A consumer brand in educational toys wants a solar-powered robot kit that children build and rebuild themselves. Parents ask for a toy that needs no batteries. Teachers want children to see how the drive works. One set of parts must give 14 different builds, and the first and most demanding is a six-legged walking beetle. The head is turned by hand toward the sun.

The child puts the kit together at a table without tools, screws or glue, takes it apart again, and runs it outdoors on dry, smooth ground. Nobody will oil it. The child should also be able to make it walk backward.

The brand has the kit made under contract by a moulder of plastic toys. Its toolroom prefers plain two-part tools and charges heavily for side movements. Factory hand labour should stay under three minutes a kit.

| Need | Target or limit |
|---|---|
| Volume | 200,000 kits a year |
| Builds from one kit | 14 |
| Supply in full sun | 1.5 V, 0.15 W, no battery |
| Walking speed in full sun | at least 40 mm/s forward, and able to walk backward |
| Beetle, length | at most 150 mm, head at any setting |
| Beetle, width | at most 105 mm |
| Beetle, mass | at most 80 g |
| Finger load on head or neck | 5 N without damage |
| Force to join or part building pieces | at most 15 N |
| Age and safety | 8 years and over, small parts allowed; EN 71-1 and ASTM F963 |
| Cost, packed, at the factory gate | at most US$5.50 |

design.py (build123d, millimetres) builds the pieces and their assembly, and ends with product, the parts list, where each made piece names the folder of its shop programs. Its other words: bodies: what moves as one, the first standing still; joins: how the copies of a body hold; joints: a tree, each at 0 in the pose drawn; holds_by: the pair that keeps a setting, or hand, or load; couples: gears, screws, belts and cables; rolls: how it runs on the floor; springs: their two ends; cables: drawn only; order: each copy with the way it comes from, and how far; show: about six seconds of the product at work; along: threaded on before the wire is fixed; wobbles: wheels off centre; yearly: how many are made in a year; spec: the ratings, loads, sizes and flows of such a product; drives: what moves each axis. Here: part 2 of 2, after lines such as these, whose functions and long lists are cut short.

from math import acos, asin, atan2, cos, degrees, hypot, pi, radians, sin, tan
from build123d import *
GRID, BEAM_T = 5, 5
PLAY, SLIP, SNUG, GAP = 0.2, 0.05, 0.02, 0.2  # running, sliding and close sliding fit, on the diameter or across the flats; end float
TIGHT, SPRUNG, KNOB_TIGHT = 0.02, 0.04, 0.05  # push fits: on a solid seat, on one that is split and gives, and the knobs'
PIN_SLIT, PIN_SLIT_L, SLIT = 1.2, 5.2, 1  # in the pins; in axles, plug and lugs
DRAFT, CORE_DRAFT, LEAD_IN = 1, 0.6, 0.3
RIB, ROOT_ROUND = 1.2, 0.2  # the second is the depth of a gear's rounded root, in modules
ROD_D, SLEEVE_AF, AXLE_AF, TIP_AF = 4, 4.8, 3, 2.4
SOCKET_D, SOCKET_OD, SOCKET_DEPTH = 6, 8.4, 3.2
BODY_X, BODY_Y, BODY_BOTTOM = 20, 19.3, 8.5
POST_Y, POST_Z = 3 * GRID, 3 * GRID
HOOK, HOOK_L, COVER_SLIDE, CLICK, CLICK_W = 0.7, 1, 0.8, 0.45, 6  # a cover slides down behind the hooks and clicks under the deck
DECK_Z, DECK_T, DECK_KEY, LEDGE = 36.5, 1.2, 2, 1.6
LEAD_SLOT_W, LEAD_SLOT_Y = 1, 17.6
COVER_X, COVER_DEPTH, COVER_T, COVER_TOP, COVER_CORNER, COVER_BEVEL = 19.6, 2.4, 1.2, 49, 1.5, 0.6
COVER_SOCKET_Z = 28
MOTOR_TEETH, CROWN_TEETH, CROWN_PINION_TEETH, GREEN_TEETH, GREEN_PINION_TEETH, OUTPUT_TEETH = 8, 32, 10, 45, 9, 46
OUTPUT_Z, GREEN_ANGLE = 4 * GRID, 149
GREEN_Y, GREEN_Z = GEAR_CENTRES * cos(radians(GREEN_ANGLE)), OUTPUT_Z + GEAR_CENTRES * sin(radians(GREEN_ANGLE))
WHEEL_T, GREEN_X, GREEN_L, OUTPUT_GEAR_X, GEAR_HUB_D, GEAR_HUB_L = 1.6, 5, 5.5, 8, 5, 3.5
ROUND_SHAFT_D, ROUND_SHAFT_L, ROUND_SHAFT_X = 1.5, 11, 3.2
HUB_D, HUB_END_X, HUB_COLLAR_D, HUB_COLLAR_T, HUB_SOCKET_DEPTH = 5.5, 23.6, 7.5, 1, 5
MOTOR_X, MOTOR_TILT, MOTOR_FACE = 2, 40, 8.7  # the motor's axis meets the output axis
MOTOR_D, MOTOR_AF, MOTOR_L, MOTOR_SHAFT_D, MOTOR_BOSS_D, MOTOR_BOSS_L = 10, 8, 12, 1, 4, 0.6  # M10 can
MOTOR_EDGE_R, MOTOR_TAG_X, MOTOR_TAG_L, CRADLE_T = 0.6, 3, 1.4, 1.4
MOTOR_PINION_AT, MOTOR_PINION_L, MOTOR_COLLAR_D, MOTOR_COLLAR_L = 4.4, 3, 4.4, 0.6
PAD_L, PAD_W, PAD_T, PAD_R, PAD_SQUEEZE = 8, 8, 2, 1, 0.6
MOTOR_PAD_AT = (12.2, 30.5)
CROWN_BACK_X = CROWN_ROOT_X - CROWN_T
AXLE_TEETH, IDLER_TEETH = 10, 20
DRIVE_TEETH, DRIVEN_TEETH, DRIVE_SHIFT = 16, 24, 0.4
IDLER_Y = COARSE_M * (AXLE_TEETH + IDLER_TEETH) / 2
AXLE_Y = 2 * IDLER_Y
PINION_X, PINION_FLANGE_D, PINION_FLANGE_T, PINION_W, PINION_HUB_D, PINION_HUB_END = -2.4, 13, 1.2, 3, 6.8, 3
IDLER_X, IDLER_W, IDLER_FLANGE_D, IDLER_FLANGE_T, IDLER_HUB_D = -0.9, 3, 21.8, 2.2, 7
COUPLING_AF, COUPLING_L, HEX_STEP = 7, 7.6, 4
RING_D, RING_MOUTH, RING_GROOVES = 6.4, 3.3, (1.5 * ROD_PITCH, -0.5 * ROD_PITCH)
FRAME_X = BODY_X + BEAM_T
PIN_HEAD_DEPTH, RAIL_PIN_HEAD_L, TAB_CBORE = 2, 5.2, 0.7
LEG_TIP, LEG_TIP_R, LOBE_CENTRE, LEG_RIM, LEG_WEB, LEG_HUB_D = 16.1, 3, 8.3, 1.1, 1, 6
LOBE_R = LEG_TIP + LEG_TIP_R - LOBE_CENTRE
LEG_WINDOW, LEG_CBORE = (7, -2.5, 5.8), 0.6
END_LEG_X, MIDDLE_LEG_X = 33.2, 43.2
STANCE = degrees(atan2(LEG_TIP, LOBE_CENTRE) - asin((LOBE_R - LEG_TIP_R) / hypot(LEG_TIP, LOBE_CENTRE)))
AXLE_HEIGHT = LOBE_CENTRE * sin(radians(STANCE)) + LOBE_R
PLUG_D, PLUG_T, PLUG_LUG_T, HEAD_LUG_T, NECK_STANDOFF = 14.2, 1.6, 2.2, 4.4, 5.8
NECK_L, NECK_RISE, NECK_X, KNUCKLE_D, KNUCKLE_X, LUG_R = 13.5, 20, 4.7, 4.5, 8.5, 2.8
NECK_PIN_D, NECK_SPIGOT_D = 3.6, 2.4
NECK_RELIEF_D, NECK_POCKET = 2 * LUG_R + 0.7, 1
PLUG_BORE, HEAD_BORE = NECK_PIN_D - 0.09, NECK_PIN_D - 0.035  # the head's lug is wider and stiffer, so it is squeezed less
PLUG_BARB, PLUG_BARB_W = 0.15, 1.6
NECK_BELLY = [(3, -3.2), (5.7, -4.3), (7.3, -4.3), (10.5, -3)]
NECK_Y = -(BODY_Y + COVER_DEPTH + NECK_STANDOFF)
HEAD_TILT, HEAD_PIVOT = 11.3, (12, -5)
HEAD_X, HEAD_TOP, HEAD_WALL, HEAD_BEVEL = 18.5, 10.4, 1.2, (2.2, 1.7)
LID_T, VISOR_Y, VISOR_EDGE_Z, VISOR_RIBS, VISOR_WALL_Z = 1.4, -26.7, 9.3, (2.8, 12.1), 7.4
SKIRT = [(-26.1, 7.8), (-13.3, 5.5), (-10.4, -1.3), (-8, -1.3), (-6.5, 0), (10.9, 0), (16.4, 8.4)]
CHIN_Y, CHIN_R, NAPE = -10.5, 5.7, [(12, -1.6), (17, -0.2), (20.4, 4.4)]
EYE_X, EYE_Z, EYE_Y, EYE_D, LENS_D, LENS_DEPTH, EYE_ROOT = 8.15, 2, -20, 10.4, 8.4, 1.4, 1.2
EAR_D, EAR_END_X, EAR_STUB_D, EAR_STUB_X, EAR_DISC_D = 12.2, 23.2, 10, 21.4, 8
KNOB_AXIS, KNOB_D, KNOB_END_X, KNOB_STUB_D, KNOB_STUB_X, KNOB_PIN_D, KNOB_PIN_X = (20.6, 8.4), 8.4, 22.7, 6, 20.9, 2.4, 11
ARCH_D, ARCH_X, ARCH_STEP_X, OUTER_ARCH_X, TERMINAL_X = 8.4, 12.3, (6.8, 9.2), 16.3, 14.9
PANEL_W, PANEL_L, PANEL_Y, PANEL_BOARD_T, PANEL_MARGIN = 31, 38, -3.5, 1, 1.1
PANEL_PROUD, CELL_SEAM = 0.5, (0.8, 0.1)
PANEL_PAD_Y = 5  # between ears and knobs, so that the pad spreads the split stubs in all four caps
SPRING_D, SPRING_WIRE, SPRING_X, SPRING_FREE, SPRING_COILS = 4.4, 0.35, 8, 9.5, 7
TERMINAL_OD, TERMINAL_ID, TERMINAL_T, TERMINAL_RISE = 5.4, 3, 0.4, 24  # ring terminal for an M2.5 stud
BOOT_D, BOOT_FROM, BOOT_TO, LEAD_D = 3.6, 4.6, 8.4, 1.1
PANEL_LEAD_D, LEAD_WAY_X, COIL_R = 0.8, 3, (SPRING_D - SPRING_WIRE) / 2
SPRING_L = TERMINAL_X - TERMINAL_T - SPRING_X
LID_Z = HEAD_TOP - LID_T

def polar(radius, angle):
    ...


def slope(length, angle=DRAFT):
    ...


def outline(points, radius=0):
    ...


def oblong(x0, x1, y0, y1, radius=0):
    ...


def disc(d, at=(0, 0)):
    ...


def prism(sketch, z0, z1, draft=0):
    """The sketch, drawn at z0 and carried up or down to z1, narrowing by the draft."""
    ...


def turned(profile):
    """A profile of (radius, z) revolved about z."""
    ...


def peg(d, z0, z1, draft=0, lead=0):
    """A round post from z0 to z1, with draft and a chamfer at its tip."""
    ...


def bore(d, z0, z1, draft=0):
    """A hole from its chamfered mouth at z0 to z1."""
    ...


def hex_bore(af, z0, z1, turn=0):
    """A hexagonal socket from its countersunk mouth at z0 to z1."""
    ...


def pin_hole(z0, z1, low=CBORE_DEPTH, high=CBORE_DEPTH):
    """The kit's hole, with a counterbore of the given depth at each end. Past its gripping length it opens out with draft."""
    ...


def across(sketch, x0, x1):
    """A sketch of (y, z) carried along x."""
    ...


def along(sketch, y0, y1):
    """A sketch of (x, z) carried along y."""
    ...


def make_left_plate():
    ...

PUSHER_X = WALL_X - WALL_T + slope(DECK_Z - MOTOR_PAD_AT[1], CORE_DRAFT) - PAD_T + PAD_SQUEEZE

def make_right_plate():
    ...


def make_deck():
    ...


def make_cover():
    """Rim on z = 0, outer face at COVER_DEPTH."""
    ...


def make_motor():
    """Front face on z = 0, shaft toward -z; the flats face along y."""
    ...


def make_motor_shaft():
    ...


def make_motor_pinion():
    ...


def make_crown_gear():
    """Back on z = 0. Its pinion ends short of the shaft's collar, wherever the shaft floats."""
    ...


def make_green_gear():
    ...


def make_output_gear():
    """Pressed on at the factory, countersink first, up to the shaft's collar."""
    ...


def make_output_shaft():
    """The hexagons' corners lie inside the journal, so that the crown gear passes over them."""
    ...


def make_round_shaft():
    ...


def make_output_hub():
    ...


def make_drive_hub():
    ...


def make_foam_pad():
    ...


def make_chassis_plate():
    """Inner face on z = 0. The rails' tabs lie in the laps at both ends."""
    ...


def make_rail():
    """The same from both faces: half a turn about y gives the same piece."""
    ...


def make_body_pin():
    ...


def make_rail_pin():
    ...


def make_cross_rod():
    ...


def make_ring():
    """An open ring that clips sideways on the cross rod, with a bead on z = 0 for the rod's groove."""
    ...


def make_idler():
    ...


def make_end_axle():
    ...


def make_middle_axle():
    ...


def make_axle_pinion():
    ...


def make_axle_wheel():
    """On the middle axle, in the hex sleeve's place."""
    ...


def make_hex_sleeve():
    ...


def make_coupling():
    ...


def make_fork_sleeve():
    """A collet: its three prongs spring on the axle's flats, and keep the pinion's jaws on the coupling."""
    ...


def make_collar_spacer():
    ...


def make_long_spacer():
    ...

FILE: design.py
def make_leg():
    """Two D-shaped lobes half a turn apart, the same from both faces."""
    top, hole_r = BEAM_T / 2, LEG_TIP - LOBE_CENTRE
    apart = 2 * degrees(asin(GRID / 2 / hole_r))
    holes = [(LOBE_CENTRE + x, y) for x, y in (polar(hole_r, 0), polar(hole_r, apart))]
    with BuildSketch() as lobe:
        with BuildLine():
            Polyline((LOBE_CENTRE - LOBE_R, 0), (0, -LEG_TIP_R + 0.2), (LEG_TIP, -LEG_TIP_R))
            RadiusArc((LEG_TIP, -LEG_TIP_R), (LEG_TIP + LEG_TIP_R, 0), -LEG_TIP_R)
            ThreePointArc((LEG_TIP + LEG_TIP_R, 0), (LOBE_CENTRE, LOBE_R), (LOBE_CENTRE - LOBE_R, 0))
        make_face()
    with BuildSketch() as pocket:
        add(disc(2 * (LOBE_R - LEG_RIM), (LOBE_CENTRE, 0)))
        add(oblong(-LOBE_R, 2 * LOBE_R, LEG_RIM + LEAD_IN - LEG_TIP_R, LOBE_R), mode=Mode.INTERSECT)
        add(disc(LEG_HUB_D), mode=Mode.SUBTRACT)
        with Locations(((holes[0][0] + holes[1][0]) / 2, holes[1][1] / 2)):
            SlotCenterToCenter(GRID, LEG_HUB_D, rotation=90 + apart / 2, mode=Mode.SUBTRACT)
    with BuildSketch() as window:
        add(pocket.faces().sort_by(SortBy.AREA)[-1])
        add(disc(2 * LEG_WINDOW[2], LEG_WINDOW[:2]), mode=Mode.INTERSECT)
    with BuildPart() as leg:
        with BuildPart(mode=Mode.PRIVATE) as half:
            add(prism(lobe.sketch, 0, top, DRAFT))
            chamfer(half.faces().sort_by(Axis.Z)[-1].edges(), 0.25)
            mirror(about=Plane.XY)
        with PolarLocations(0, 2):
            add(half.part)
        add(peg(LEG_HUB_D - 0.5, -top, top))
        with PolarLocations(0, 2):
            for way in (1, -1):
                add(prism(Sketch([pocket.faces().sort_by(SortBy.AREA)[-1]]), way * LEG_WEB / 2, way * top), mode=Mode.SUBTRACT)
            add(prism(window.sketch, -top, top), mode=Mode.SUBTRACT)
            with Locations(*holes):
                add(pin_hole(-top, top), mode=Mode.SUBTRACT)
        for way in (1, -1):
            add(peg(ROD_D, way * top, way * (top - LEG_CBORE)), mode=Mode.SUBTRACT)
            add(hex_bore(TIP_AF + SNUG, way * (top - LEG_CBORE), 0), mode=Mode.SUBTRACT)
    return leg.part


# ---------------------------------------------------------------- neck
def plug_windows():
    """Through the flange, over the barbs."""
    with BuildSketch() as windows:
        Rectangle(SOCKET_D + 2 * SLIT + 0.2, PLUG_BARB_W)
        Circle((SOCKET_D + TIGHT) / 2, mode=Mode.SUBTRACT)
    return windows.faces()


PLUG_CATCH = SOCKET_DEPTH + 0.05


def make_neck_plug():
    """Flange on z = 0, stem toward -z, the lug's hole along x."""
    with BuildPart() as plug:
        add(peg(PLUG_D, 0, PLUG_T, DRAFT, 0.6))
        with PolarLocations(PLUG_D / 2, 4):
            add(prism(oblong(-PLUG_D / 2 + LUG_R + 0.6, 0, -0.25, 0.25), PLUG_T - 0.3, PLUG_T), mode=Mode.SUBTRACT)
        # the stem: a web, and two prongs that spring out behind the socket
        r, tip = (SOCKET_D + TIGHT) / 2, PLUG_CATCH + 1
        add(peg(SOCKET_D + TIGHT, 0, -SOCKET_DEPTH, lead=LEAD_IN))
        barbs = turned([(r - 1.2, 0), (r, 0), (r, -PLUG_CATCH), (r + PLUG_BARB, -PLUG_CATCH - PLUG_BARB), (r + PLUG_BARB, -PLUG_CATCH - PLUG_BARB - 0.1), (r - 0.1, -tip), (r - 1.2, -tip)])
        add(barbs & prism(oblong(-SOCKET_D, SOCKET_D, -PLUG_BARB_W / 2, PLUG_BARB_W / 2), 0, -tip))
        for way in (1, -1):
            add(prism(oblong(way * 1, way * (1 + SLIT + 2 * slope(tip, CORE_DRAFT)), -SOCKET_D, SOCKET_D), -tip, 0, CORE_DRAFT), mode=Mode.SUBTRACT)
        for window in plug_windows():
            add(prism(Sketch([window]), 0, PLUG_T), mode=Mode.SUBTRACT)
        foot = LUG_R + slope(NECK_STANDOFF - PLUG_T, 3)
        with BuildSketch(mode=Mode.PRIVATE) as lug:
            add(outline([(-foot, PLUG_T), (foot, PLUG_T), (LUG_R, NECK_STANDOFF), (-LUG_R, NECK_STANDOFF)]))
            add(disc(2 * LUG_R, (0, NECK_STANDOFF)))
            add(disc(PLUG_BORE, (0, NECK_STANDOFF)), mode=Mode.SUBTRACT)
            add(oblong(-SLIT / 2, SLIT / 2, NECK_STANDOFF, NECK_STANDOFF + LUG_R), mode=Mode.SUBTRACT)
        wide = PLUG_LUG_T / 2 + slope(NECK_STANDOFF - PLUG_T, CORE_DRAFT)
        add(across(lug.sketch, -wide, wide) & prism(oblong(-wide, wide, -PLUG_D, PLUG_D), PLUG_T, NECK_STANDOFF + LUG_R + 1, CORE_DRAFT))
    return plug.part


def neck_half():
    """Joint face on z = 0, the plug's pivot at the origin and the head's pivot on +x."""
    r = KNUCKLE_D / 2
    with BuildSketch() as side:
        add(outline([(0.6, -r + 0.1), *NECK_BELLY, (NECK_L - 0.6, -r + 0.1), (NECK_L, r - 0.3), (0, r - 0.3)]))
    with BuildPart() as half:
        add(prism(side.sketch, 0, NECK_X, DRAFT))
        add(prism(outline([(4, -2.2), (6.5, -3.1), (9.6, -2), (9.6, 0.7), (4, 0.7)], 0.4), NECK_X, NECK_X - NECK_POCKET, DRAFT), mode=Mode.SUBTRACT)
        for at, lug, end in ((0, PLUG_LUG_T, KNUCKLE_X), (NECK_L, HEAD_LUG_T, NECK_X + 0.5)):
            with Locations((at, 0)):
                add(peg(NECK_RELIEF_D, 0, lug / 2 + 0.1), mode=Mode.SUBTRACT)
                add(peg(KNUCKLE_D, lug / 2 + 0.1, end, CORE_DRAFT, LEAD_IN))
        add(peg(KNUCKLE_D - 1.6, KNUCKLE_X, KNUCKLE_X - 0.5), mode=Mode.SUBTRACT)
        add(Rot(0, 0, 60) * prism(oblong(-r + 0.6, r - 0.6, -0.4, 0.4), KNUCKLE_X - 0.5, KNUCKLE_X - 0.1))
    return half.part


# One hook holds the halves together. It springs from the floor of a well, and a nail frees its barb from outside
NECK_HOOK, NECK_HOOK_T, NECK_HOOK_W, NECK_BARB, NECK_WELL = (7.2, -1.1), 1.1, 1.8, 0.4, 2.6
NECK_CATCH = NECK_X - NECK_POCKET + 0.1
NECK_PINS = ((0, PLUG_LUG_T / 2 + 0.1, 4.4), (NECK_L, HEAD_LUG_T / 2 + 0.1, 4.2))  # place, shoulder, reach into the other half


def make_socket_neck_half():
    with BuildPart() as half:
        add(neck_half())
        for at, shoulder, reach in NECK_PINS:
            with Locations((at, 0)):
                add(bore(NECK_SPIGOT_D + SNUG, shoulder, reach + 0.1), mode=Mode.SUBTRACT)
        with Locations(NECK_HOOK):
            lean = slope(NECK_CATCH, CORE_DRAFT)
            add(prism(oblong(-NECK_HOOK_T - 2 * NECK_BARB, 0.05 + lean, -NECK_HOOK_W / 2 - GAP, NECK_HOOK_W / 2 + GAP), 0, NECK_CATCH, CORE_DRAFT), mode=Mode.SUBTRACT)
    return half.part


def hook_window():
    """The room under the hook's barb, which runs out through the pinned half."""
    lean = slope(2 * NECK_CATCH, CORE_DRAFT)
    return prism(oblong(-lean, SLIT + lean, -NECK_HOOK_W / 2 - lean, NECK_HOOK_W / 2 + lean), -NECK_CATCH, NECK_CATCH, CORE_DRAFT)


def hook_well():
    """The room behind and beside the hook's root."""
    return prism(oblong(-NECK_HOOK_T - SLIT - 0.1, SLIT / 2, -NECK_HOOK_W / 2 - SLIT, NECK_HOOK_W / 2 + SLIT), 0, -NECK_WELL, CORE_DRAFT)


def make_pinned_neck_half():
    r, spigot = NECK_PIN_D / 2, NECK_SPIGOT_D / 2
    with BuildPart() as half:
        add(mirror(neck_half(), Plane.XY, mode=Mode.PRIVATE))
        for at, shoulder, reach in NECK_PINS:
            with Locations((at, 0)):
                add(turned([(0, -shoulder), (r, -shoulder), (r, shoulder + GAP - r + spigot), (spigot, shoulder + GAP), (spigot, reach - LEAD_IN), (spigot - LEAD_IN, reach), (0, reach)]))
        lean = slope(NECK_WELL + NECK_CATCH, CORE_DRAFT)
        hook = [(-NECK_HOOK_T - lean, -NECK_WELL), (NECK_BARB, -NECK_WELL), (NECK_BARB, NECK_CATCH + 0.15), (-0.1, NECK_X), (0.05 - NECK_HOOK_T, NECK_X)]
        with Locations(NECK_HOOK):
            add(hook_well(), mode=Mode.SUBTRACT)
            add(along(outline(hook), -NECK_HOOK_W, NECK_HOOK_W) & prism(oblong(-NECK_HOOK_W, NECK_HOOK_W, -NECK_HOOK_W / 2, NECK_HOOK_W / 2), -NECK_WELL, NECK_X, CORE_DRAFT))
            add(hook_window(), mode=Mode.SUBTRACT)
    return half.part


# ---------------------------------------------------------------- head
def on_knob_axis(shape):
    """A shape built along z, laid along x on the axis of the knobs."""
    return Pos(0, *KNOB_AXIS) * Rot(0, 90, 0) * shape


def both_sides(shape):
    return [shape, shape.mirror(Plane.YZ)]


def spring_housing():
    """The arches and stub on the left side, whole; frame and face each take a half."""
    r, (inner, step) = ARCH_D / 2, ARCH_STEP_X
    with BuildPart() as part:
        add(turned([(0, inner), (r - 1, inner), (r - 0.3, inner + 0.7), (r - 0.3, step), (r, step), (r, ARCH_X - 0.4), (r - 0.4, ARCH_X), (0, ARCH_X)]))
        add(turned([(0, TERMINAL_X), (TERMINAL_OD / 2, TERMINAL_X), (TERMINAL_OD / 2, OUTER_ARCH_X), (r - 0.4, OUTER_ARCH_X), (r, OUTER_ARCH_X + 0.4), (r, HEAD_X), (0, HEAD_X)]))
        add(peg(KNOB_STUB_D + KNOB_TIGHT, HEAD_X, KNOB_STUB_X, lead=LEAD_IN))
    return on_knob_axis(part.part)


def spring_room():
    with BuildPart() as part:
        add(peg(SPRING_D + 0.6, SPRING_X, ARCH_X))
        add(peg(KNOB_PIN_D + 0.1, ARCH_X, KNOB_STUB_X))
        with Locations((0, -COIL_R + 0.3)):  # way for the panel's lead
            add(peg(PANEL_LEAD_D + 0.4, LEAD_WAY_X, SPRING_X))
    return on_knob_axis(part.part)


def terminal_room():
    return on_knob_axis(peg(TERMINAL_OD + 0.6, ARCH_X, TERMINAL_X))


def ear_stub():
    stub = Rot(0, 90, 0) * peg(EAR_STUB_D + SPRUNG, HEAD_X - HEAD_WALL / 2, EAR_STUB_X, lead=LEAD_IN)
    lean = slope(EAR_D)
    return stub & along(outline([(0, -EAR_D), (EAR_STUB_X, -EAR_D), (EAR_STUB_X, 0), (EAR_STUB_X - lean, EAR_D), (0, EAR_D)]), -EAR_D, EAR_D)


def ear_hollow():
    """Cores out both halves of the stub."""
    r, x0, x1 = EAR_STUB_D / 2 - HEAD_WALL - 0.2, HEAD_X + 0.1, EAR_STUB_X - 1
    lean = slope(EAR_D)
    section = outline([(x0, 0), (x0 + lean, -EAR_D), (x1 - lean, -EAR_D), (x1, 0), (x1 - lean, EAR_D), (x0 + lean, EAR_D)])
    return Rot(0, 90, 0) * peg(2 * r, x0 - 1, x1 + 1) & along(section, -EAR_D, EAR_D)


def above(z):
    return prism(oblong(-2 * HEAD_X, 2 * HEAD_X, -40, 40), z, z + 20)


def frame_room():
    """The room under the frame's lid, between its skirts."""
    low = SKIRT[2][1]
    inner = [(HEAD_X + 0.1 - HEAD_WALL, low - 1), (HEAD_X + 0.1 - HEAD_WALL - slope(LID_Z - low), LID_Z - 1), (HEAD_X - HEAD_BEVEL[0] - 0.4, LID_Z)]
    return along(outline(inner + [(-x, z) for x, z in inner[::-1]]), VISOR_Y - 1, PANEL_Y + PANEL_L / 2 + GAP)


def make_panel_frame():
    knob_y, seam = KNOB_AXIS
    rear, low = knob_y - ARCH_D / 2 + 0.6, SKIRT[2][1]
    outer = [(HEAD_X + 0.1, low), (HEAD_X + 0.1 - slope(HEAD_TOP - HEAD_BEVEL[1] - low), HEAD_TOP - HEAD_BEVEL[1]), (HEAD_X - HEAD_BEVEL[0], HEAD_TOP)]
    front_y = PANEL_Y - PANEL_L / 2 - GAP
    with BuildPart() as frame:
        add(along(outline(outer + [(-x, z) for x, z in outer[::-1]]), VISOR_Y, rear))
        add(across(outline([(VISOR_Y + 0.4, HEAD_TOP), (VISOR_Y, VISOR_EDGE_Z), *SKIRT, (rear, seam), (rear, HEAD_TOP)]), -HEAD_X - 1, HEAD_X + 1), mode=Mode.INTERSECT)
        add(frame_room(), mode=Mode.SUBTRACT)
        add(frame_room().moved(Pos(0, GRID)) - above(seam), mode=Mode.SUBTRACT)
        # under the visor: a cross wall and four gussets
        add(prism(oblong(-HEAD_X + HEAD_WALL - 0.1, HEAD_X - HEAD_WALL + 0.1, front_y - RIB, front_y), LID_Z + 0.1, VISOR_WALL_Z))
        gusset = outline([(VISOR_Y + 0.1, LID_Z + 0.2), (VISOR_Y + 0.2, LID_Z - 0.3), (front_y - RIB - 0.6, VISOR_WALL_Z - 0.3), (front_y - 0.3, VISOR_WALL_Z - 0.3), (front_y - 0.3, LID_Z + 0.2)])
        for x in VISOR_RIBS:
            add(both_sides(across(gusset, x - 0.5, x + 0.5)))
        # rear bar between the spring housings
        add(across(outline([(rear - 1, seam), (knob_y + 2, seam), (knob_y + 1.6, HEAD_TOP + 0.5), (rear + 0.6, HEAD_TOP + 0.5), (rear - 1, HEAD_TOP)]), -ARCH_STEP_X[1], ARCH_STEP_X[1]))
        add(both_sides(spring_housing() & above(seam)))
        add(both_sides(ear_stub() & above(0)))
        add(both_sides(ear_hollow()), mode=Mode.SUBTRACT)
        add(both_sides(spring_room()), mode=Mode.SUBTRACT)
        half_w, half_l = PANEL_W / 2 - PANEL_MARGIN + GAP, PANEL_L / 2 - PANEL_MARGIN + GAP
        add(prism(oblong(-half_w, half_w, PANEL_Y - half_l, PANEL_Y + half_l), LID_Z - 1, HEAD_TOP + 1), mode=Mode.SUBTRACT)
    return frame.part


def face_seam():
    """Where the face meets the frame's skirts, from the front to the axis of the knobs."""
    return [(CHIN_Y - 1, SKIRT[2][1]), *SKIRT[3:], (KNOB_AXIS[0] + ARCH_D, KNOB_AXIS[1])]


def face_side(inset):
    """The face seen from the side, with walls of that thickness taken off."""
    seam = KNOB_AXIS[1]
    with BuildSketch() as side:
        with BuildLine():
            belly = [polar(CHIN_R, angle) for angle in (262, 280, 298)]
            jaw = (CHIN_Y, SKIRT[2][1])
            Polyline(belly[2], *NAPE, (KNOB_AXIS[0] + 2, seam), (KNOB_AXIS[0] + 2, seam + 3), (CHIN_Y, seam + 3), jaw)
            ThreePointArc(jaw, (-6.4, -4.3), belly[0])
            ThreePointArc(*belly)
        make_face()
        if inset:
            offset(amount=-inset, kind=Kind.INTERSECTION)
    return side.sketch


BROW_Z = LID_Z - PANEL_BOARD_T - 0.1
PEDESTAL_Z = LID_Z - PANEL_BOARD_T - PAD_T + PAD_SQUEEZE


def make_head_face():
    knob_y, seam = KNOB_AXIS
    inside = HEAD_X - HEAD_WALL - 0.15
    with BuildPart() as face:
        add(across(face_side(0), -HEAD_X, HEAD_X))
        add(prism(oblong(-HEAD_X, HEAD_X, CHIN_Y - 1, 2 * knob_y), seam, -2 * CHIN_R, CORE_DRAFT), mode=Mode.INTERSECT)
        add(across(face_side(HEAD_WALL), -inside, inside) & prism(oblong(-inside, inside, CHIN_Y, knob_y + 0.6), seam + 1, -2 * CHIN_R, CORE_DRAFT), mode=Mode.SUBTRACT)
        add(across(outline([*face_seam(), (knob_y + ARCH_D, HEAD_TOP), (CHIN_Y - 1, HEAD_TOP)]), -HEAD_X - 1, HEAD_X + 1), mode=Mode.SUBTRACT)
        # brow: the front wall, which stands between the frame's skirts
        jaw, back = SKIRT[2][1], CHIN_Y + HEAD_WALL + 0.2
        brow = outline([(CHIN_Y, jaw), (CHIN_Y - slope(EYE_Z - jaw), EYE_Z), (CHIN_Y + slope(BROW_Z - 2 * EYE_Z + jaw), BROW_Z), (back - slope(BROW_Z - jaw), BROW_Z), (back, jaw)])
        add(across(brow, -inside, inside) & prism(oblong(-inside, inside, EYE_Y, 0), jaw, BROW_Z, DRAFT))
        # eye barrels, cored from above, each with a dished lens
        r, reach = EYE_D / 2, CHIN_Y + HEAD_WALL - EYE_Y
        barrel = turned([(0, 0), (r - 0.3, 0), (r, 0.3), (r, 2.4), (r - 0.2, 2.6), (r, 2.8), (r, 5.4), (r - 0.2, 5.6), (r - 0.1, reach), (0, reach)])
        lens = turned([(0, 0), (LENS_D / 2 + 0.2, 0), (LENS_D / 2, 0.7), (2.7, LENS_DEPTH - 0.2), (2.5, LENS_DEPTH - 0.5), (2.2, LENS_DEPTH), (1.2, LENS_DEPTH), (0.8, LENS_DEPTH - 0.4), (0, LENS_DEPTH - 0.5)])
        hollow = r - HEAD_WALL - 0.3
        with BuildSketch(mode=Mode.PRIVATE) as trough:
            Circle(hollow)
            add(outline([(-hollow, 0), (hollow, 0), (hollow + slope(EYE_D), EYE_D), (-hollow - slope(EYE_D), EYE_D)]))
        core = along(trough.sketch, LENS_DEPTH + HEAD_WALL, reach) & prism(oblong(-r, r, LENS_DEPTH + HEAD_WALL, reach - HEAD_WALL), r + 1, -r, DRAFT)
        with Locations((EYE_X, EYE_Y, EYE_Z), (-EYE_X, EYE_Y, EYE_Z)):
            add(Rot(-90, 0, 0) * barrel)
            add(prism(oblong(0.2 - r, r - 0.2, CHIN_Y - EYE_Y - EYE_ROOT, reach - HEAD_WALL / 2), 0, BROW_Z - EYE_Z, DRAFT))  # a rib up each side of its root
            add(Rot(-90, 0, 0) * lens, mode=Mode.SUBTRACT)
            add(core, mode=Mode.SUBTRACT)
        # ribs that carry the panel's pad
        for ribs in (oblong(-PAD_W / 2, PAD_W / 2, PANEL_PAD_Y - 0.7, PANEL_PAD_Y + 0.7), oblong(-0.7, 0.7, PANEL_PAD_Y - PAD_L / 2, PANEL_PAD_Y + PAD_L / 2)):
            add(prism(ribs, -CHIN_R, PEDESTAL_Z, CORE_DRAFT) & across(face_side(HEAD_WALL / 2), -HEAD_X, HEAD_X))
        # lower halves of the spring housings, each on a web down to the floor
        add(both_sides(spring_housing() - above(seam) - prism(oblong(0, HEAD_X - 0.1, 0, knob_y), 0, seam)))
        for x0, x1, web in ((ARCH_STEP_X[0], ARCH_X, ARCH_D / 2), (OUTER_ARCH_X, inside + 0.6, ARCH_D / 2), (TERMINAL_X, OUTER_ARCH_X + 0.4, TERMINAL_OD / 2)):
            grow = slope(seam, CORE_DRAFT)
            add(both_sides(prism(oblong(x0 - grow, x1 + grow, knob_y - web, knob_y + 1), 0, seam, CORE_DRAFT) & across(face_side(HEAD_WALL / 2), -HEAD_X, HEAD_X)))
        add(both_sides(spring_room()), mode=Mode.SUBTRACT)
        add(both_sides(terminal_room()), mode=Mode.SUBTRACT)
        # lower halves of the ear stubs, with the discs that show in the ear rings
        add(both_sides(ear_stub() - above(0)))
        add(both_sides(ear_hollow()), mode=Mode.SUBTRACT)
        add(both_sides(Rot(0, 90, 0) * turned([(0, EAR_STUB_X), (EAR_DISC_D / 2, EAR_STUB_X + 0.1), (EAR_DISC_D / 2, EAR_END_X - 0.4), (0, EAR_END_X - 0.3)])))
        add(both_sides(Rot(0, 90, 0) * peg(EAR_DISC_D, EAR_STUB_X - 0.5, EAR_STUB_X + 0.5) - above(0)))
        # lug for the neck
        y, z = HEAD_PIVOT
        with BuildSketch(mode=Mode.PRIVATE) as lug:
            add(outline([(y - LUG_R, z), (y + LUG_R, z), (y + LUG_R + 0.3, 0), (y - LUG_R - 0.3, 0)]))
            add(disc(2 * LUG_R, HEAD_PIVOT))
            add(disc(HEAD_BORE, HEAD_PIVOT), mode=Mode.SUBTRACT)
            add(oblong(y - SLIT / 2, y + SLIT / 2, z - LUG_R, z), mode=Mode.SUBTRACT)
            add(face_side(HEAD_WALL / 2), mode=Mode.SUBTRACT)
        wide = HEAD_LUG_T / 2 + slope(-z, CORE_DRAFT)
        add(across(lug.sketch, -wide, wide) & prism(oblong(-wide, wide, 0, 2 * y), 0, z - LUG_R - 1, CORE_DRAFT))
    return face.part


def make_ear_ring():
    start = HEAD_X + GAP
    length, step, r = EAR_END_X - start, EAR_STUB_X + 0.1 - start, EAR_D / 2
    with BuildPart() as ring:
        add(turned([(0, 0), (r, 0), (r - slope(length), length - 1.3), (r - 1.2, length), (0, length)]))
        add(bore(EAR_STUB_D, 0, step), mode=Mode.SUBTRACT)
        add(peg(EAR_DISC_D + 0.1, step, length), mode=Mode.SUBTRACT)
    return ring.part


def make_knob():
    start = HEAD_X + GAP
    length, floor, r = KNOB_END_X - start, KNOB_STUB_X + 0.1 - start, KNOB_D / 2
    with BuildPart() as knob:
        add(turned([(0, 0), (r, 0), (r - slope(length), length - 1.2), (r - 0.9, length), (0, length)]))
        add(bore(KNOB_STUB_D, 0, floor), mode=Mode.SUBTRACT)
        add(peg(KNOB_PIN_D, floor, KNOB_PIN_X - start, 0.5, LEAD_IN))
        with PolarLocations(0, 2, angular_range=180):
            add(prism(oblong(-r, r, -0.55, 0.55), length, length - 0.7, 3), mode=Mode.SUBTRACT)
    return knob.part


def make_solar_panel():
    with BuildPart() as panel:
        extrude(oblong(-PANEL_W / 2, PANEL_W / 2, -PANEL_L / 2, PANEL_L / 2), -PANEL_BOARD_T)
        extrude(oblong(-PANEL_W / 2 + PANEL_MARGIN, PANEL_W / 2 - PANEL_MARGIN, -PANEL_L / 2 + PANEL_MARGIN, PANEL_L / 2 - PANEL_MARGIN), LID_T + PANEL_PROUD)
        chamfer(panel.faces().sort_by(Axis.Z)[-1].edges(), PANEL_PROUD)
        (wide, deep), half_l = CELL_SEAM, PANEL_L / 2 - PANEL_MARGIN - 2 * PANEL_PROUD  # the seam between its two rows of cells
        add(prism(oblong(-wide / 2, wide / 2, -half_l, half_l), LID_T + PANEL_PROUD - deep, LID_T + PANEL_PROUD), mode=Mode.SUBTRACT)
    return panel.part


def make_contact_spring():
    # the room that the coils take up as fitted
    with BuildPart() as spring:
        with BuildSketch():
            Circle(SPRING_D / 2)
            Circle(SPRING_D / 2 - SPRING_WIRE, mode=Mode.SUBTRACT)
        extrude(amount=SPRING_L)
    return spring.part


def make_ring_terminal():
    """Flat on z = 0, its crimp barrel along +x."""
    with BuildPart() as terminal:
        with BuildSketch():
            Circle(TERMINAL_OD / 2)
            add(oblong(0, BOOT_FROM + 0.5, -0.7, 0.7))
            Circle(TERMINAL_ID / 2, mode=Mode.SUBTRACT)
        extrude(amount=TERMINAL_T / 2, both=True)
        add(Rot(0, 90, 0) * peg(LEAD_D + 0.6, BOOT_FROM, BOOT_TO - 1.5))
    return terminal.part


def make_boot():
    with BuildPart() as boot:
        add(Rot(0, 90, 0) * turned([(LEAD_D / 2 + 0.3, BOOT_FROM), (BOOT_D / 2, BOOT_FROM), (BOOT_D / 2, BOOT_TO - 2), (LEAD_D / 2 + 0.4, BOOT_TO), (LEAD_D / 2, BOOT_TO), (LEAD_D / 2, BOOT_TO - 1.5), (LEAD_D / 2 + 0.3, BOOT_TO - 1.5)]))
    return boot.part


# ---------------------------------------------------------------- places
BASE = Pos(0, 0, AXLE_HEIGHT)


def crosswise(x, y=0, z=0, turn=0, way=1, on=BASE):
    """A piece's z along the robot's x (or against it), turned about x from the rear toward the top."""
    return on * Pos(x, y, z) * Rot(turn, 0, 0) * Location(Plane.YZ) * Rot(0, 0 if way > 0 else 180, 0)


def meshed(angle, teeth, other_teeth, toward):
    """The angle of a gear that meshes with one at that angle; toward is the direction of their centres."""
    return toward + 180 + 180 / other_teeth + (toward - angle) * teeth / other_teeth


def spot(place, point=(0, 0, 0)):
    return [round(v, 3) for v in (place * Pos(*point)).position]


def heading(place, direction):
    return [round(a - b, 3) for a, b in zip(spot(place, direction), spot(place))]


IDLER_ANGLE = {way: meshed(STANCE, AXLE_TEETH, IDLER_TEETH, 90 - 90 * way) for way in (1, -1)}
OUTPUT_ANGLE = meshed(STANCE, DRIVEN_TEETH, DRIVE_TEETH, 90)
GREEN_TURN = meshed(OUTPUT_ANGLE, OUTPUT_TEETH, GREEN_PINION_TEETH, GREEN_ANGLE)
CROWN_TURN = meshed(GREEN_TURN, GREEN_TEETH, CROWN_PINION_TEETH, GREEN_ANGLE + 180)
MOTOR_TURN = 180 + 180 / MOTOR_TEETH + (CROWN_TURN - MOTOR_TILT) * CROWN_TEETH / MOTOR_TEETH
MOTOR_AXIS = BASE * Pos(MOTOR_X, 0, OUTPUT_Z) * Rot(MOTOR_TILT - 90, 0, 0)
MOTOR = MOTOR_AXIS * Pos(0, 0, MOTOR_FACE)
NECK = crosswise(0, NECK_Y, COVER_SOCKET_Z, -NECK_RISE) * Rot(0, 180, 0)
HEAD_HINGE = spot(NECK, (NECK_L, 0, 0))
HEAD = Pos(*HEAD_HINGE) * Rot(HEAD_TILT, 0, 0) * Pos(0, -HEAD_PIVOT[0], -HEAD_PIVOT[1])
TERMINALS = {way: crosswise(way * (TERMINAL_X - TERMINAL_T / 2), *KNOB_AXIS, TERMINAL_RISE, on=HEAD) for way in (1, -1)}
SIDES, ENDS, AXLES = (1, -1), (-1, 1), (-AXLE_Y, 0, AXLE_Y)  # left then right, front then rear

if __name__ == "__main__":
    cover, pad, chassis, rail, body_pin, rail_pin = make_cover(), make_foam_pad(), make_chassis_plate(), make_rail(), make_body_pin(), make_rail_pin()
    rod, ring, idler, end_axle, pinion, leg = make_cross_rod(), make_ring(), make_idler(), make_end_axle(), make_axle_pinion(), make_leg()
    hex_sleeve, coupling, fork, collar, long_spacer = make_hex_sleeve(), make_coupling(), make_fork_sleeve(), make_collar_spacer(), make_long_spacer()
    ear, knob, spring, terminal, boot = make_ear_ring(), make_knob(), make_contact_spring(), make_ring_terminal(), make_boot()
    assembly = Compound(children=[
        crosswise(BODY_X, way=-1) * make_left_plate(),  # Left plate-1
        crosswise(-BODY_X) * make_right_plate(),  # Right plate-1
        BASE * Pos(0, 0, DECK_Z) * make_deck(),  # Deck-1
        *[BASE * Rot(0, 0, 90 + 90 * end) * Pos(0, -BODY_Y, 0) * Location(Plane.XZ) * cover for end in ENDS],  # Cover
        MOTOR * make_motor(),  # Motor-1
        MOTOR * make_motor_shaft(),  # Motor shaft-1
        MOTOR_AXIS * Pos(0, 0, MOTOR_PINION_AT) * Rot(0, 0, MOTOR_TURN) * make_motor_pinion(),  # Motor pinion-1
        crosswise(PUSHER_X, *MOTOR_PAD_AT) * pad,  # Foam pad-1
        crosswise(CROWN_BACK_X, 0, OUTPUT_Z, CROWN_TURN) * make_crown_gear(),  # Crown gear-1
        crosswise(GREEN_X, GREEN_Y, GREEN_Z, GREEN_TURN) * make_green_gear(),  # Green gear-1
        crosswise(ROUND_SHAFT_X, GREEN_Y, GREEN_Z) * make_round_shaft(),  # Round shaft-1
        crosswise(OUTPUT_GEAR_X, 0, OUTPUT_Z, OUTPUT_ANGLE) * make_output_gear(),  # Output gear-1
        crosswise(0, 0, OUTPUT_Z, OUTPUT_ANGLE) * make_output_shaft(),  # Output shaft-1
        crosswise(HUB_END_X, 0, OUTPUT_Z, OUTPUT_ANGLE, -1) * make_output_hub(),  # Output hub-1
        crosswise(-HUB_END_X, 0, OUTPUT_Z, OUTPUT_ANGLE) * make_drive_hub(),  # Drive hub-1
        *[crosswise(side * BODY_X, way=side) * chassis for side in SIDES],  # Chassis plate
        *[crosswise(side * (FRAME_X - PIN_HEAD_DEPTH), end * POST_Y, POST_Z, way=-side) * body_pin for side in SIDES for end in ENDS],  # Body pin
        *[crosswise(side * (BODY_X + BEAM_T / 2), end * AXLE_Y, GRID / 2, 90 + 90 * side * end, side) * rail for side in SIDES for end in ENDS],  # Rail
        *[crosswise(side * BODY_X, end * IDLER_Y, GRID, way=side) * rail_pin for side in SIDES for end in ENDS],  # Rail pin
        *[crosswise(0, end * IDLER_Y) * rod for end in ENDS],  # Cross rod
        *[crosswise(x, end * IDLER_Y) * ring for x in RING_GROOVES for end in ENDS],  # Ring
        *[crosswise(IDLER_X, end * IDLER_Y, 0, IDLER_ANGLE[end]) * idler for end in ENDS],  # Idler
        *[crosswise(0, end * AXLE_Y, 0, STANCE) * end_axle for end in ENDS],  # End axle
        crosswise(0, 0, 0, STANCE) * make_middle_axle(),  # Middle axle-1
        *[crosswise(PINION_X, y, 0, STANCE) * pinion for y in AXLES],  # Axle pinion
        crosswise(GAP - BODY_X, 0, 0, STANCE) * make_axle_wheel(),  # Axle wheel-1
        *[crosswise(GAP - BODY_X, end * AXLE_Y, 0, STANCE) * hex_sleeve for end in ENDS],  # Hex sleeve
        *[crosswise(PINION_X - COUPLING_L, y, 0, STANCE) * coupling for y in AXLES],  # Coupling
        *[crosswise(PINION_HUB_END, y, 0, STANCE) * fork for y in AXLES],  # Fork sleeve
        *[crosswise(side * (FRAME_X + GAP), end * AXLE_Y, 0, STANCE + 45 - 45 * side, side) * collar for side in SIDES for end in ENDS],  # Collar spacer
        *[crosswise(side * (FRAME_X + GAP), 0, 0, STANCE + 45 + 45 * side, side) * long_spacer for side in SIDES],  # Long spacer
        *[crosswise(side * (END_LEG_X if y else MIDDLE_LEG_X), y, 0, STANCE + 45 + (-45 if y else 45) * side) * leg for side in SIDES for y in AXLES],  # Leg
        BASE * Pos(0, -BODY_Y - COVER_DEPTH, COVER_SOCKET_Z) * Location(Plane.XZ) * make_neck_plug(),  # Neck plug-1
        NECK * make_pinned_neck_half(),  # Pinned neck half-1
        NECK * make_socket_neck_half(),  # Socket neck half-1
        HEAD * make_head_face(),  # Face-1
        HEAD * make_panel_frame(),  # Panel frame-1
        HEAD * Pos(0, PANEL_Y, LID_Z) * make_solar_panel(),  # Solar panel-1
        HEAD * Pos(0, PANEL_PAD_Y, LID_Z - PANEL_BOARD_T - PAD_T) * pad,  # Foam pad-2
        *[crosswise(side * (HEAD_X + GAP), way=side, on=HEAD) * ear for side in SIDES],  # Ear ring
        *[crosswise(side * (HEAD_X + GAP), *KNOB_AXIS, way=side, on=HEAD) * knob for side in SIDES],  # Knob
        *[crosswise(side * SPRING_X, *KNOB_AXIS, way=side, on=HEAD) * spring for side in SIDES],  # Contact spring
        *[TERMINALS[side] * terminal for side in SIDES],  # Ring terminal
        *[TERMINALS[side] * boot for side in SIDES],  # Boot
    ])

WHITE, DARK, YELLOW, GREY = "#e6e7dd plastic", "#3c3b38 plastic", "#e9e310 plastic", "#bdbdb6 plastic"
ABS, POM = "ABS", "acetal (POM)"
MADE = {
    "Left plate": (ABS, WHITE), "Right plate": (ABS, WHITE), "Deck": (ABS, WHITE), "Cover": ("PC", "#0a9be0 clear plastic"),
    "Motor pinion": (POM, YELLOW), "Crown gear": (POM, "#d3261c plastic"), "Green gear": (POM, "#2fd04a plastic"), "Output gear": (POM, "white plastic"),
    "Round shaft": ("steel C45", "nickel"), "Output shaft": ("cold-heading steel C10C", "nickel"), "Output hub": (POM, DARK), "Drive hub": (POM, DARK), "Foam pad": ("foam", "black foam"),
    "Chassis plate": (ABS, WHITE), "Rail": (ABS, WHITE), "Idler": (ABS, WHITE), "Leg": (ABS, WHITE), "Axle pinion": (POM, DARK), "Axle wheel": (ABS, DARK),
    **{name: (POM, YELLOW) for name in ("Body pin", "Rail pin", "Cross rod", "Ring", "End axle", "Middle axle", "Hex sleeve", "Coupling", "Fork sleeve", "Collar spacer", "Long spacer")},
    "Neck plug": (POM, DARK), "Pinned neck half": (ABS, GREY), "Socket neck half": (ABS, GREY), "Face": (ABS, DARK), "Panel frame": (ABS, WHITE),
    "Ear ring": (ABS, WHITE), "Knob": (ABS, WHITE), "Contact spring": ("stainless steel 304", "nickel"),
}
MOTOR_UNIT = "DC motor M10 1.5 V 0.1 W, 10 x 8 x 12, with knurled shaft and leads"


def copies(name, *numbers):
    return [f"{name}-{number}" for number in numbers]


def hinge(name, y, z, **more):
    return {"name": name, "type": "hinge", "on": "frame", "moves": name, "at": spot(BASE, (0, y, z)), "axis": [1, 0, 0], **more}


def put(names, way=None, travel=30):
    return {"put": [names] if isinstance(names, str) else names, **({"from": way, "travel": travel} if way else {})}


def group(name, *steps):
    return {"group": name, "steps": list(steps)}


LEFT, RIGHT, FRONT, BELOW = [1, 0, 0], [-1, 0, 0], [0, -1, 0], [0, 0, -1]
HEAD_UP, MOTOR_BACK = heading(HEAD, (0, 0, 1)), heading(MOTOR, (0, 0, 1))
# For each axle: its rod, what it carries inside the frame from right to left, its spacers and its legs.
AXLE_SETS = {
    "front axle": ("End axle-1", ["Hex sleeve-1", "Coupling-1", "Axle pinion-1", "Fork sleeve-1"], copies("Collar spacer", 1, 3), copies("Leg", 1, 4)),
    "middle axle": ("Middle axle-1", ["Axle wheel-1", "Coupling-2", "Axle pinion-2", "Fork sleeve-2"], copies("Long spacer", 1, 2), copies("Leg", 2, 5)),
    "rear axle": ("End axle-2", ["Hex sleeve-2", "Coupling-3", "Axle pinion-3", "Fork sleeve-3"], copies("Collar spacer", 2, 4), copies("Leg", 3, 6)),
}
TERMINAL_NAMES = {1: "left terminal", -1: "right terminal"}
# The free loops of the leads, from the head's terminals to the slots in the deck.
RED_LOOP = [(-11.5, -10.5, 63.6), (-8.5, 1.4, 65.7), (-5.5, 11.4, 62.9), (-4, 16.6, 56.5), (-3.3, 16.8, 47)]
BLACK_LOOP = [(13, 0.3, 63.3), (11.8, 13, 65.9), (11, 20, 62.4), (10.5, 19.7, 55.4), (9.6, 17, 47)]


def motor_lead(side, loop, finish):
    tag = side * MOTOR_TAG_X
    path = [spot(TERMINALS[side], (BOOT_TO - 1.5, 0, 0)), *(spot(BASE, point) for point in loop)]
    slot, end = spot(BASE, (MOTOR_X + tag, LEAD_SLOT_Y, DECK_Z + DECK_T / 2)), spot(MOTOR, (tag, 0, MOTOR_L + MOTOR_TAG_L - 0.5))
    middle = [["frame", b, [round(w - u, 2) for u, w in zip(a, c)]] for a, b, c in zip(path, path[1:], [*path[2:], slot])]
    return {"d": LEAD_D, "finish": finish, "through": [[TERMINAL_NAMES[side], path[0], heading(TERMINALS[side], (1, 0, 0))], *middle, ["frame", slot, BELOW], ["frame", end, [0, -1, -2]]]}


def panel_lead(side, finish):
    """From its pad under the panel to the first coil of the spring, where it is soldered."""
    under, way_y = LID_Z - PANEL_BOARD_T - PANEL_LEAD_D / 2, KNOB_AXIS[0] - COIL_R + 0.2
    path = [((side * 2.5, PANEL_Y + PANEL_L / 2 - 3, under), (0, 1, 0)), ((side * 2.6, way_y - 3, under), (0, 1, 0)),
            ((side * 5.6, way_y, KNOB_AXIS[1] - 0.2), (side, 0, 0)), ((side * (SPRING_X + 0.1), way_y - 0.1, KNOB_AXIS[1]), (side, 0, 0))]
    return {"d": PANEL_LEAD_D, "finish": finish, "through": [["head", spot(HEAD, point), heading(HEAD, way)] for point, way in path]}


product = {
    "name": "Solar robot kit, beetle build",
    "yearly": 200000,
    "pieces": {
        **{name: {"folder": name.lower().replace(" ", "_"), "material": material, "finish": finish} for name, (material, finish) in MADE.items()},
        "Motor": {"bought": MOTOR_UNIT, "material": "steel", "finish": "zinc steel", "grams": 3.7},
        "Motor shaft": {"bought": MOTOR_UNIT, "material": "steel", "finish": "steel", "grams": 0.1},
        "Solar panel": {"bought": "solar panel 1.5 V 100 mA, 31 x 38, epoxy on board", "material": "FR4", "finish": "#16267a plastic", "grams": 4},
        "Ring terminal": {"bought": "ring terminal M2.5, tinned brass", "material": "brass C260", "finish": "tin", "grams": 0.1},
        "Boot": {"bought": "heat-shrink sleeve 4.8/1.6, 3 to 1, adhesive lined", "material": "LDPE", "finish": "#3a3944 plastic", "grams": 0.03},
    },
    "bodies": {
        "frame": ["Left plate-1"],
        "motor rotor": ["Motor shaft-1", "Motor pinion-1"],
        "crown gear": ["Crown gear-1"],
        "green gear": ["Green gear-1"],
        "output": ["Output shaft-1", "Output gear-1", "Output hub-1", "Drive hub-1"],
        "front idler": ["Idler-1"],
        "rear idler": ["Idler-2"],
        **{name: [rod, *inner, *spacers, *legs] for name, (rod, inner, spacers, legs) in AXLE_SETS.items()},
        "neck": ["Pinned neck half-1", "Socket neck half-1"],
        "head": ["Face-1", "Panel frame-1", "Solar panel-1", "Foam pad-2", *(copy for name in ("Ear ring", "Knob", "Contact spring") for copy in copies(name, 1, 2))],
        **{TERMINAL_NAMES[side]: [f"Ring terminal-{n}", f"Boot-{n}"] for n, side in zip((1, 2), SIDES)},
    },
    "joins": [
        ["Right plate-1", "Left plate-1", "press"],
        ["Round shaft-1", "Left plate-1", "press"],
        ["Foam pad-1", "Right plate-1", "glue"],
        # The covers hang on the plates' hooks and keep the plates together; the click under the deck keeps them from sliding up.
        *[[cover, "Deck-1", "snap"] for cover in copies("Cover", 1, 2)],
        ["Motor pinion-1", "Motor shaft-1", "press"],
        ["Output gear-1", "Output shaft-1", "press"],
        *[[f"Body pin-{n}", "Left plate-1" if n < 3 else "Right plate-1", "snap"] for n in (1, 2, 3, 4)],
        *[[pin, f"Rail-{n}", "snap"] for n in (1, 2, 3, 4) for pin in (f"Rail pin-{n}", f"Cross rod-{2 - n % 2}")],
        *[[f"Ring-{n}", f"Cross rod-{2 - n % 2}", "snap"] for n in (1, 2, 3, 4)],
        *[[inner[-1], rod, "press"] for rod, inner, _, _ in AXLE_SETS.values()],
        *[[leg, rod, "snap"] for rod, _, _, legs in AXLE_SETS.values() for leg in legs],
        ["Neck plug-1", "Cover-1", "snap"],
        ["Pinned neck half-1", "Socket neck half-1", "snap"],
        ["Foam pad-2", "Solar panel-1", "glue"],
        *[[cap, half, "press"] for cap in (*copies("Ear ring", 1, 2), *copies("Knob", 1, 2)) for half in ("Face-1", "Panel frame-1")],
        *[[f"Boot-{n}", f"Ring terminal-{n}", "crimp"] for n in (1, 2)],  # the sleeves are shrunk on with heat
    ],
    "joints": [
        hinge("middle axle", 0, 0),
        hinge("front axle", -AXLE_Y, 0),
        hinge("rear axle", AXLE_Y, 0),
        hinge("front idler", -IDLER_Y, 0),
        hinge("rear idler", IDLER_Y, 0),
        hinge("output", 0, OUTPUT_Z),
        hinge("green gear", GREEN_Y, GREEN_Z),
        hinge("crown gear", 0, OUTPUT_Z),
        {"name": "motor rotor", "type": "hinge", "on": "frame", "moves": "motor rotor", "at": spot(MOTOR), "axis": MOTOR_BACK},
        hinge("neck", NECK_Y, COVER_SOCKET_Z, range=[-15, 44], holds_by=["Pinned neck half-1", "Neck plug-1"]),
        {"name": "head", "type": "hinge", "on": "neck", "moves": "head", "at": HEAD_HINGE, "axis": [1, 0, 0], "range": [-18, 90], "holds_by": ["Pinned neck half-1", "Face-1"]},
        # Each ring terminal swivels on its knob's pin, against the friction of its spring.
        *[{"name": TERMINAL_NAMES[side], "type": "hinge", "on": "head", "moves": TERMINAL_NAMES[side], "at": spot(TERMINALS[side]), "axis": [1, 0, 0], "range": [-90, 112],
           "holds_by": [f"Contact spring-{n}", f"Ring terminal-{n}"]} for n, side in zip((1, 2), SIDES)],
    ],
    # Listed from the legs back to the motor; the power runs the other way.
    "couples": [
        {"follows": "front idler", "drive": "middle axle", "ratio": -AXLE_TEETH / IDLER_TEETH, "between": ["Idler-1", "Axle pinion-2"]},
        {"follows": "rear idler", "drive": "middle axle", "ratio": -AXLE_TEETH / IDLER_TEETH, "between": ["Idler-2", "Axle pinion-2"]},
        {"follows": "front axle", "drive": "front idler", "ratio": -IDLER_TEETH / AXLE_TEETH, "between": ["Axle pinion-1", "Idler-1"]},
        {"follows": "rear axle", "drive": "rear idler", "ratio": -IDLER_TEETH / AXLE_TEETH, "between": ["Axle pinion-3", "Idler-2"]},
        {"follows": "output", "drive": "middle axle", "ratio": -DRIVEN_TEETH / DRIVE_TEETH, "between": ["Drive hub-1", "Axle wheel-1"]},
        {"follows": "green gear", "drive": "output", "ratio": -OUTPUT_TEETH / GREEN_PINION_TEETH, "between": ["Green gear-1", "Output gear-1"]},
        {"follows": "crown gear", "drive": "green gear", "ratio": -GREEN_TEETH / CROWN_PINION_TEETH, "between": ["Crown gear-1", "Green gear-1"]},
        {"follows": "motor rotor", "drive": "crown gear", "ratio": CROWN_TEETH / MOTOR_TEETH, "between": ["Motor pinion-1", "Crown gear-1"]},
    ],
    # In full sun the motor gives 0.13 mN m at 3700 rpm on 70 mA, and 0.2 mN m on the panel's 100 mA. Four dry meshes and their bearings pass half of it to the middle axle.
    # Lifting the body, with the losses on the way to the end axles, takes 5.5 mN m there when it walks forward on the lobes, and 8.1 backward on the tips.
    "drives": [{"joint": "middle axle", "by": ["Motor-1", "Motor shaft-1"], "rated": 0.009, "peak": 0.0138, "speed": 160}],
    "rolls": {"along": FRONT, "wheels": [[name, legs[0]] for name, (_, _, _, legs) in AXLE_SETS.items()], "driven_by": "middle axle", "wobbles": True},
    "springs": [{"copy": f"Contact spring-{n}", "from": ["head", spot(HEAD, (side * SPRING_X, *KNOB_AXIS))], "to": [TERMINAL_NAMES[side], spot(HEAD, (side * (SPRING_X + SPRING_L), *KNOB_AXIS))]} for n, side in zip((1, 2), SIDES)],
    # One rail, 1.5 V and 100 mA from the panel; the motor is its only load, and there is no switch, driver or sensor.
    # The short leads are soldered to panel and springs, and the long ones crimped in the terminals; swapping the terminals reverses it.
    # Plus: panel, short red lead, right spring, ring terminal, long red lead, motor. Minus returns by the black leads and the left spring.
    "cables": [motor_lead(-1, RED_LOOP, "red plastic"), motor_lead(1, BLACK_LOOP, "black plastic"), panel_lead(-1, "red plastic"), panel_lead(1, "black plastic")],
    "order": [
        put("Left plate-1"),
        put(["Round shaft-1", "Output hub-1"], RIGHT, 45),
        group("output shaft", put("Output shaft-1"), put("Output gear-1", LEFT, 15)),
        put("@output shaft", RIGHT, 40),
        put("Green gear-1", RIGHT),
        group("motor", put(["Motor-1", "Motor shaft-1"]), put("Motor pinion-1", [-v for v in MOTOR_BACK], 8)),
        put("@motor", RIGHT),
        put("Crown gear-1", RIGHT),
        put("Deck-1", RIGHT, 40),
        put("Drive hub-1", RIGHT, 20),
        group("right half", put("Right plate-1"), put("Foam pad-1", LEFT, 10)),
        put("@right half", RIGHT, 25),
        *[{"put": [f"Cover-{n}"], "path": [[0, 0, COVER_SLIDE], [0, 10 * end, 0]]} for n, end in zip((1, 2), ENDS)],
        *[group(name, put(rod), put(inner[3], LEFT, 50), put(inner[2], RIGHT, 60), put(inner[1], RIGHT, 50), put(inner[0], RIGHT, 40)) for name, (rod, inner, _, _) in AXLE_SETS.items()],
        *[group(f"idler rod {n}", put(f"Cross rod-{n}"), put(f"Idler-{n}", LEFT), put(copies("Ring", n, n + 2), BELOW, 8)) for n in (1, 2)],
        group("left side", put("Chassis plate-1"), put(copies("Rail", 1, 2), LEFT, 10), put(copies("Rail pin", 1, 2), RIGHT, 10)),
        group("leg frame", put("Chassis plate-2"), put(copies("Rail", 3, 4), RIGHT, 10), put(copies("Rail pin", 3, 4), LEFT, 10),
              *[put(f"@{name}", LEFT, 40) for name in AXLE_SETS], put("@idler rod 1", LEFT, 75), put("@idler rod 2", LEFT, 75), put("@left side", LEFT, 35)),
        put("@leg frame", BELOW, 20),
        put(copies("Body pin", 1, 2), LEFT, 12),
        put(copies("Body pin", 3, 4), RIGHT, 12),
        *[put([pieces[part][k] for pieces in AXLE_SETS.values()], way, 25) for part in (2, 3) for k, way in enumerate((LEFT, RIGHT))],
        group("panel", put("Solar panel-1"), put("Foam pad-2", [-v for v in HEAD_UP], 5)),
        group("head", put("Face-1"), put("@panel", HEAD_UP, 10), put(copies("Contact spring", 1, 2), HEAD_UP, 10), put("Panel frame-1", HEAD_UP, 20),
              put("Ear ring-1", LEFT, 8), put("Ear ring-2", RIGHT, 8), put("Pinned neck half-1", LEFT, 30), put("Neck plug-1", RIGHT, 30), put("Socket neck half-1", RIGHT, 30)),
        put("@head", FRONT, 30),
        *[step for n, side in zip((1, 2), SIDES) for step in (
            group(f"terminal {n}", put(f"Ring terminal-{n}"), put(f"Boot-{n}", heading(TERMINALS[side], (1, 0, 0)), 6)),
            put(f"@terminal {n}", heading(TERMINALS[side], (1, 0, 0)), 8),
            put(f"Knob-{n}", [side, 0, 0], 12))],
    ],
    "show": [
        {"move": {"neck": 6, "head": -17}, "seconds": 0.8},
        {"move": {"middle axle": 720}, "seconds": 4.5, "steady": True},
        {"move": {"neck": 0, "head": 0}, "seconds": 0.8},
    ],
    "spec": {"grams": 65, "size": [94, None, None], "volts": 1.5, "watts": 0.15, "loads": [{"joint": "head", "newtons": 5}, {"joint": "neck", "newtons": 5}]},
}
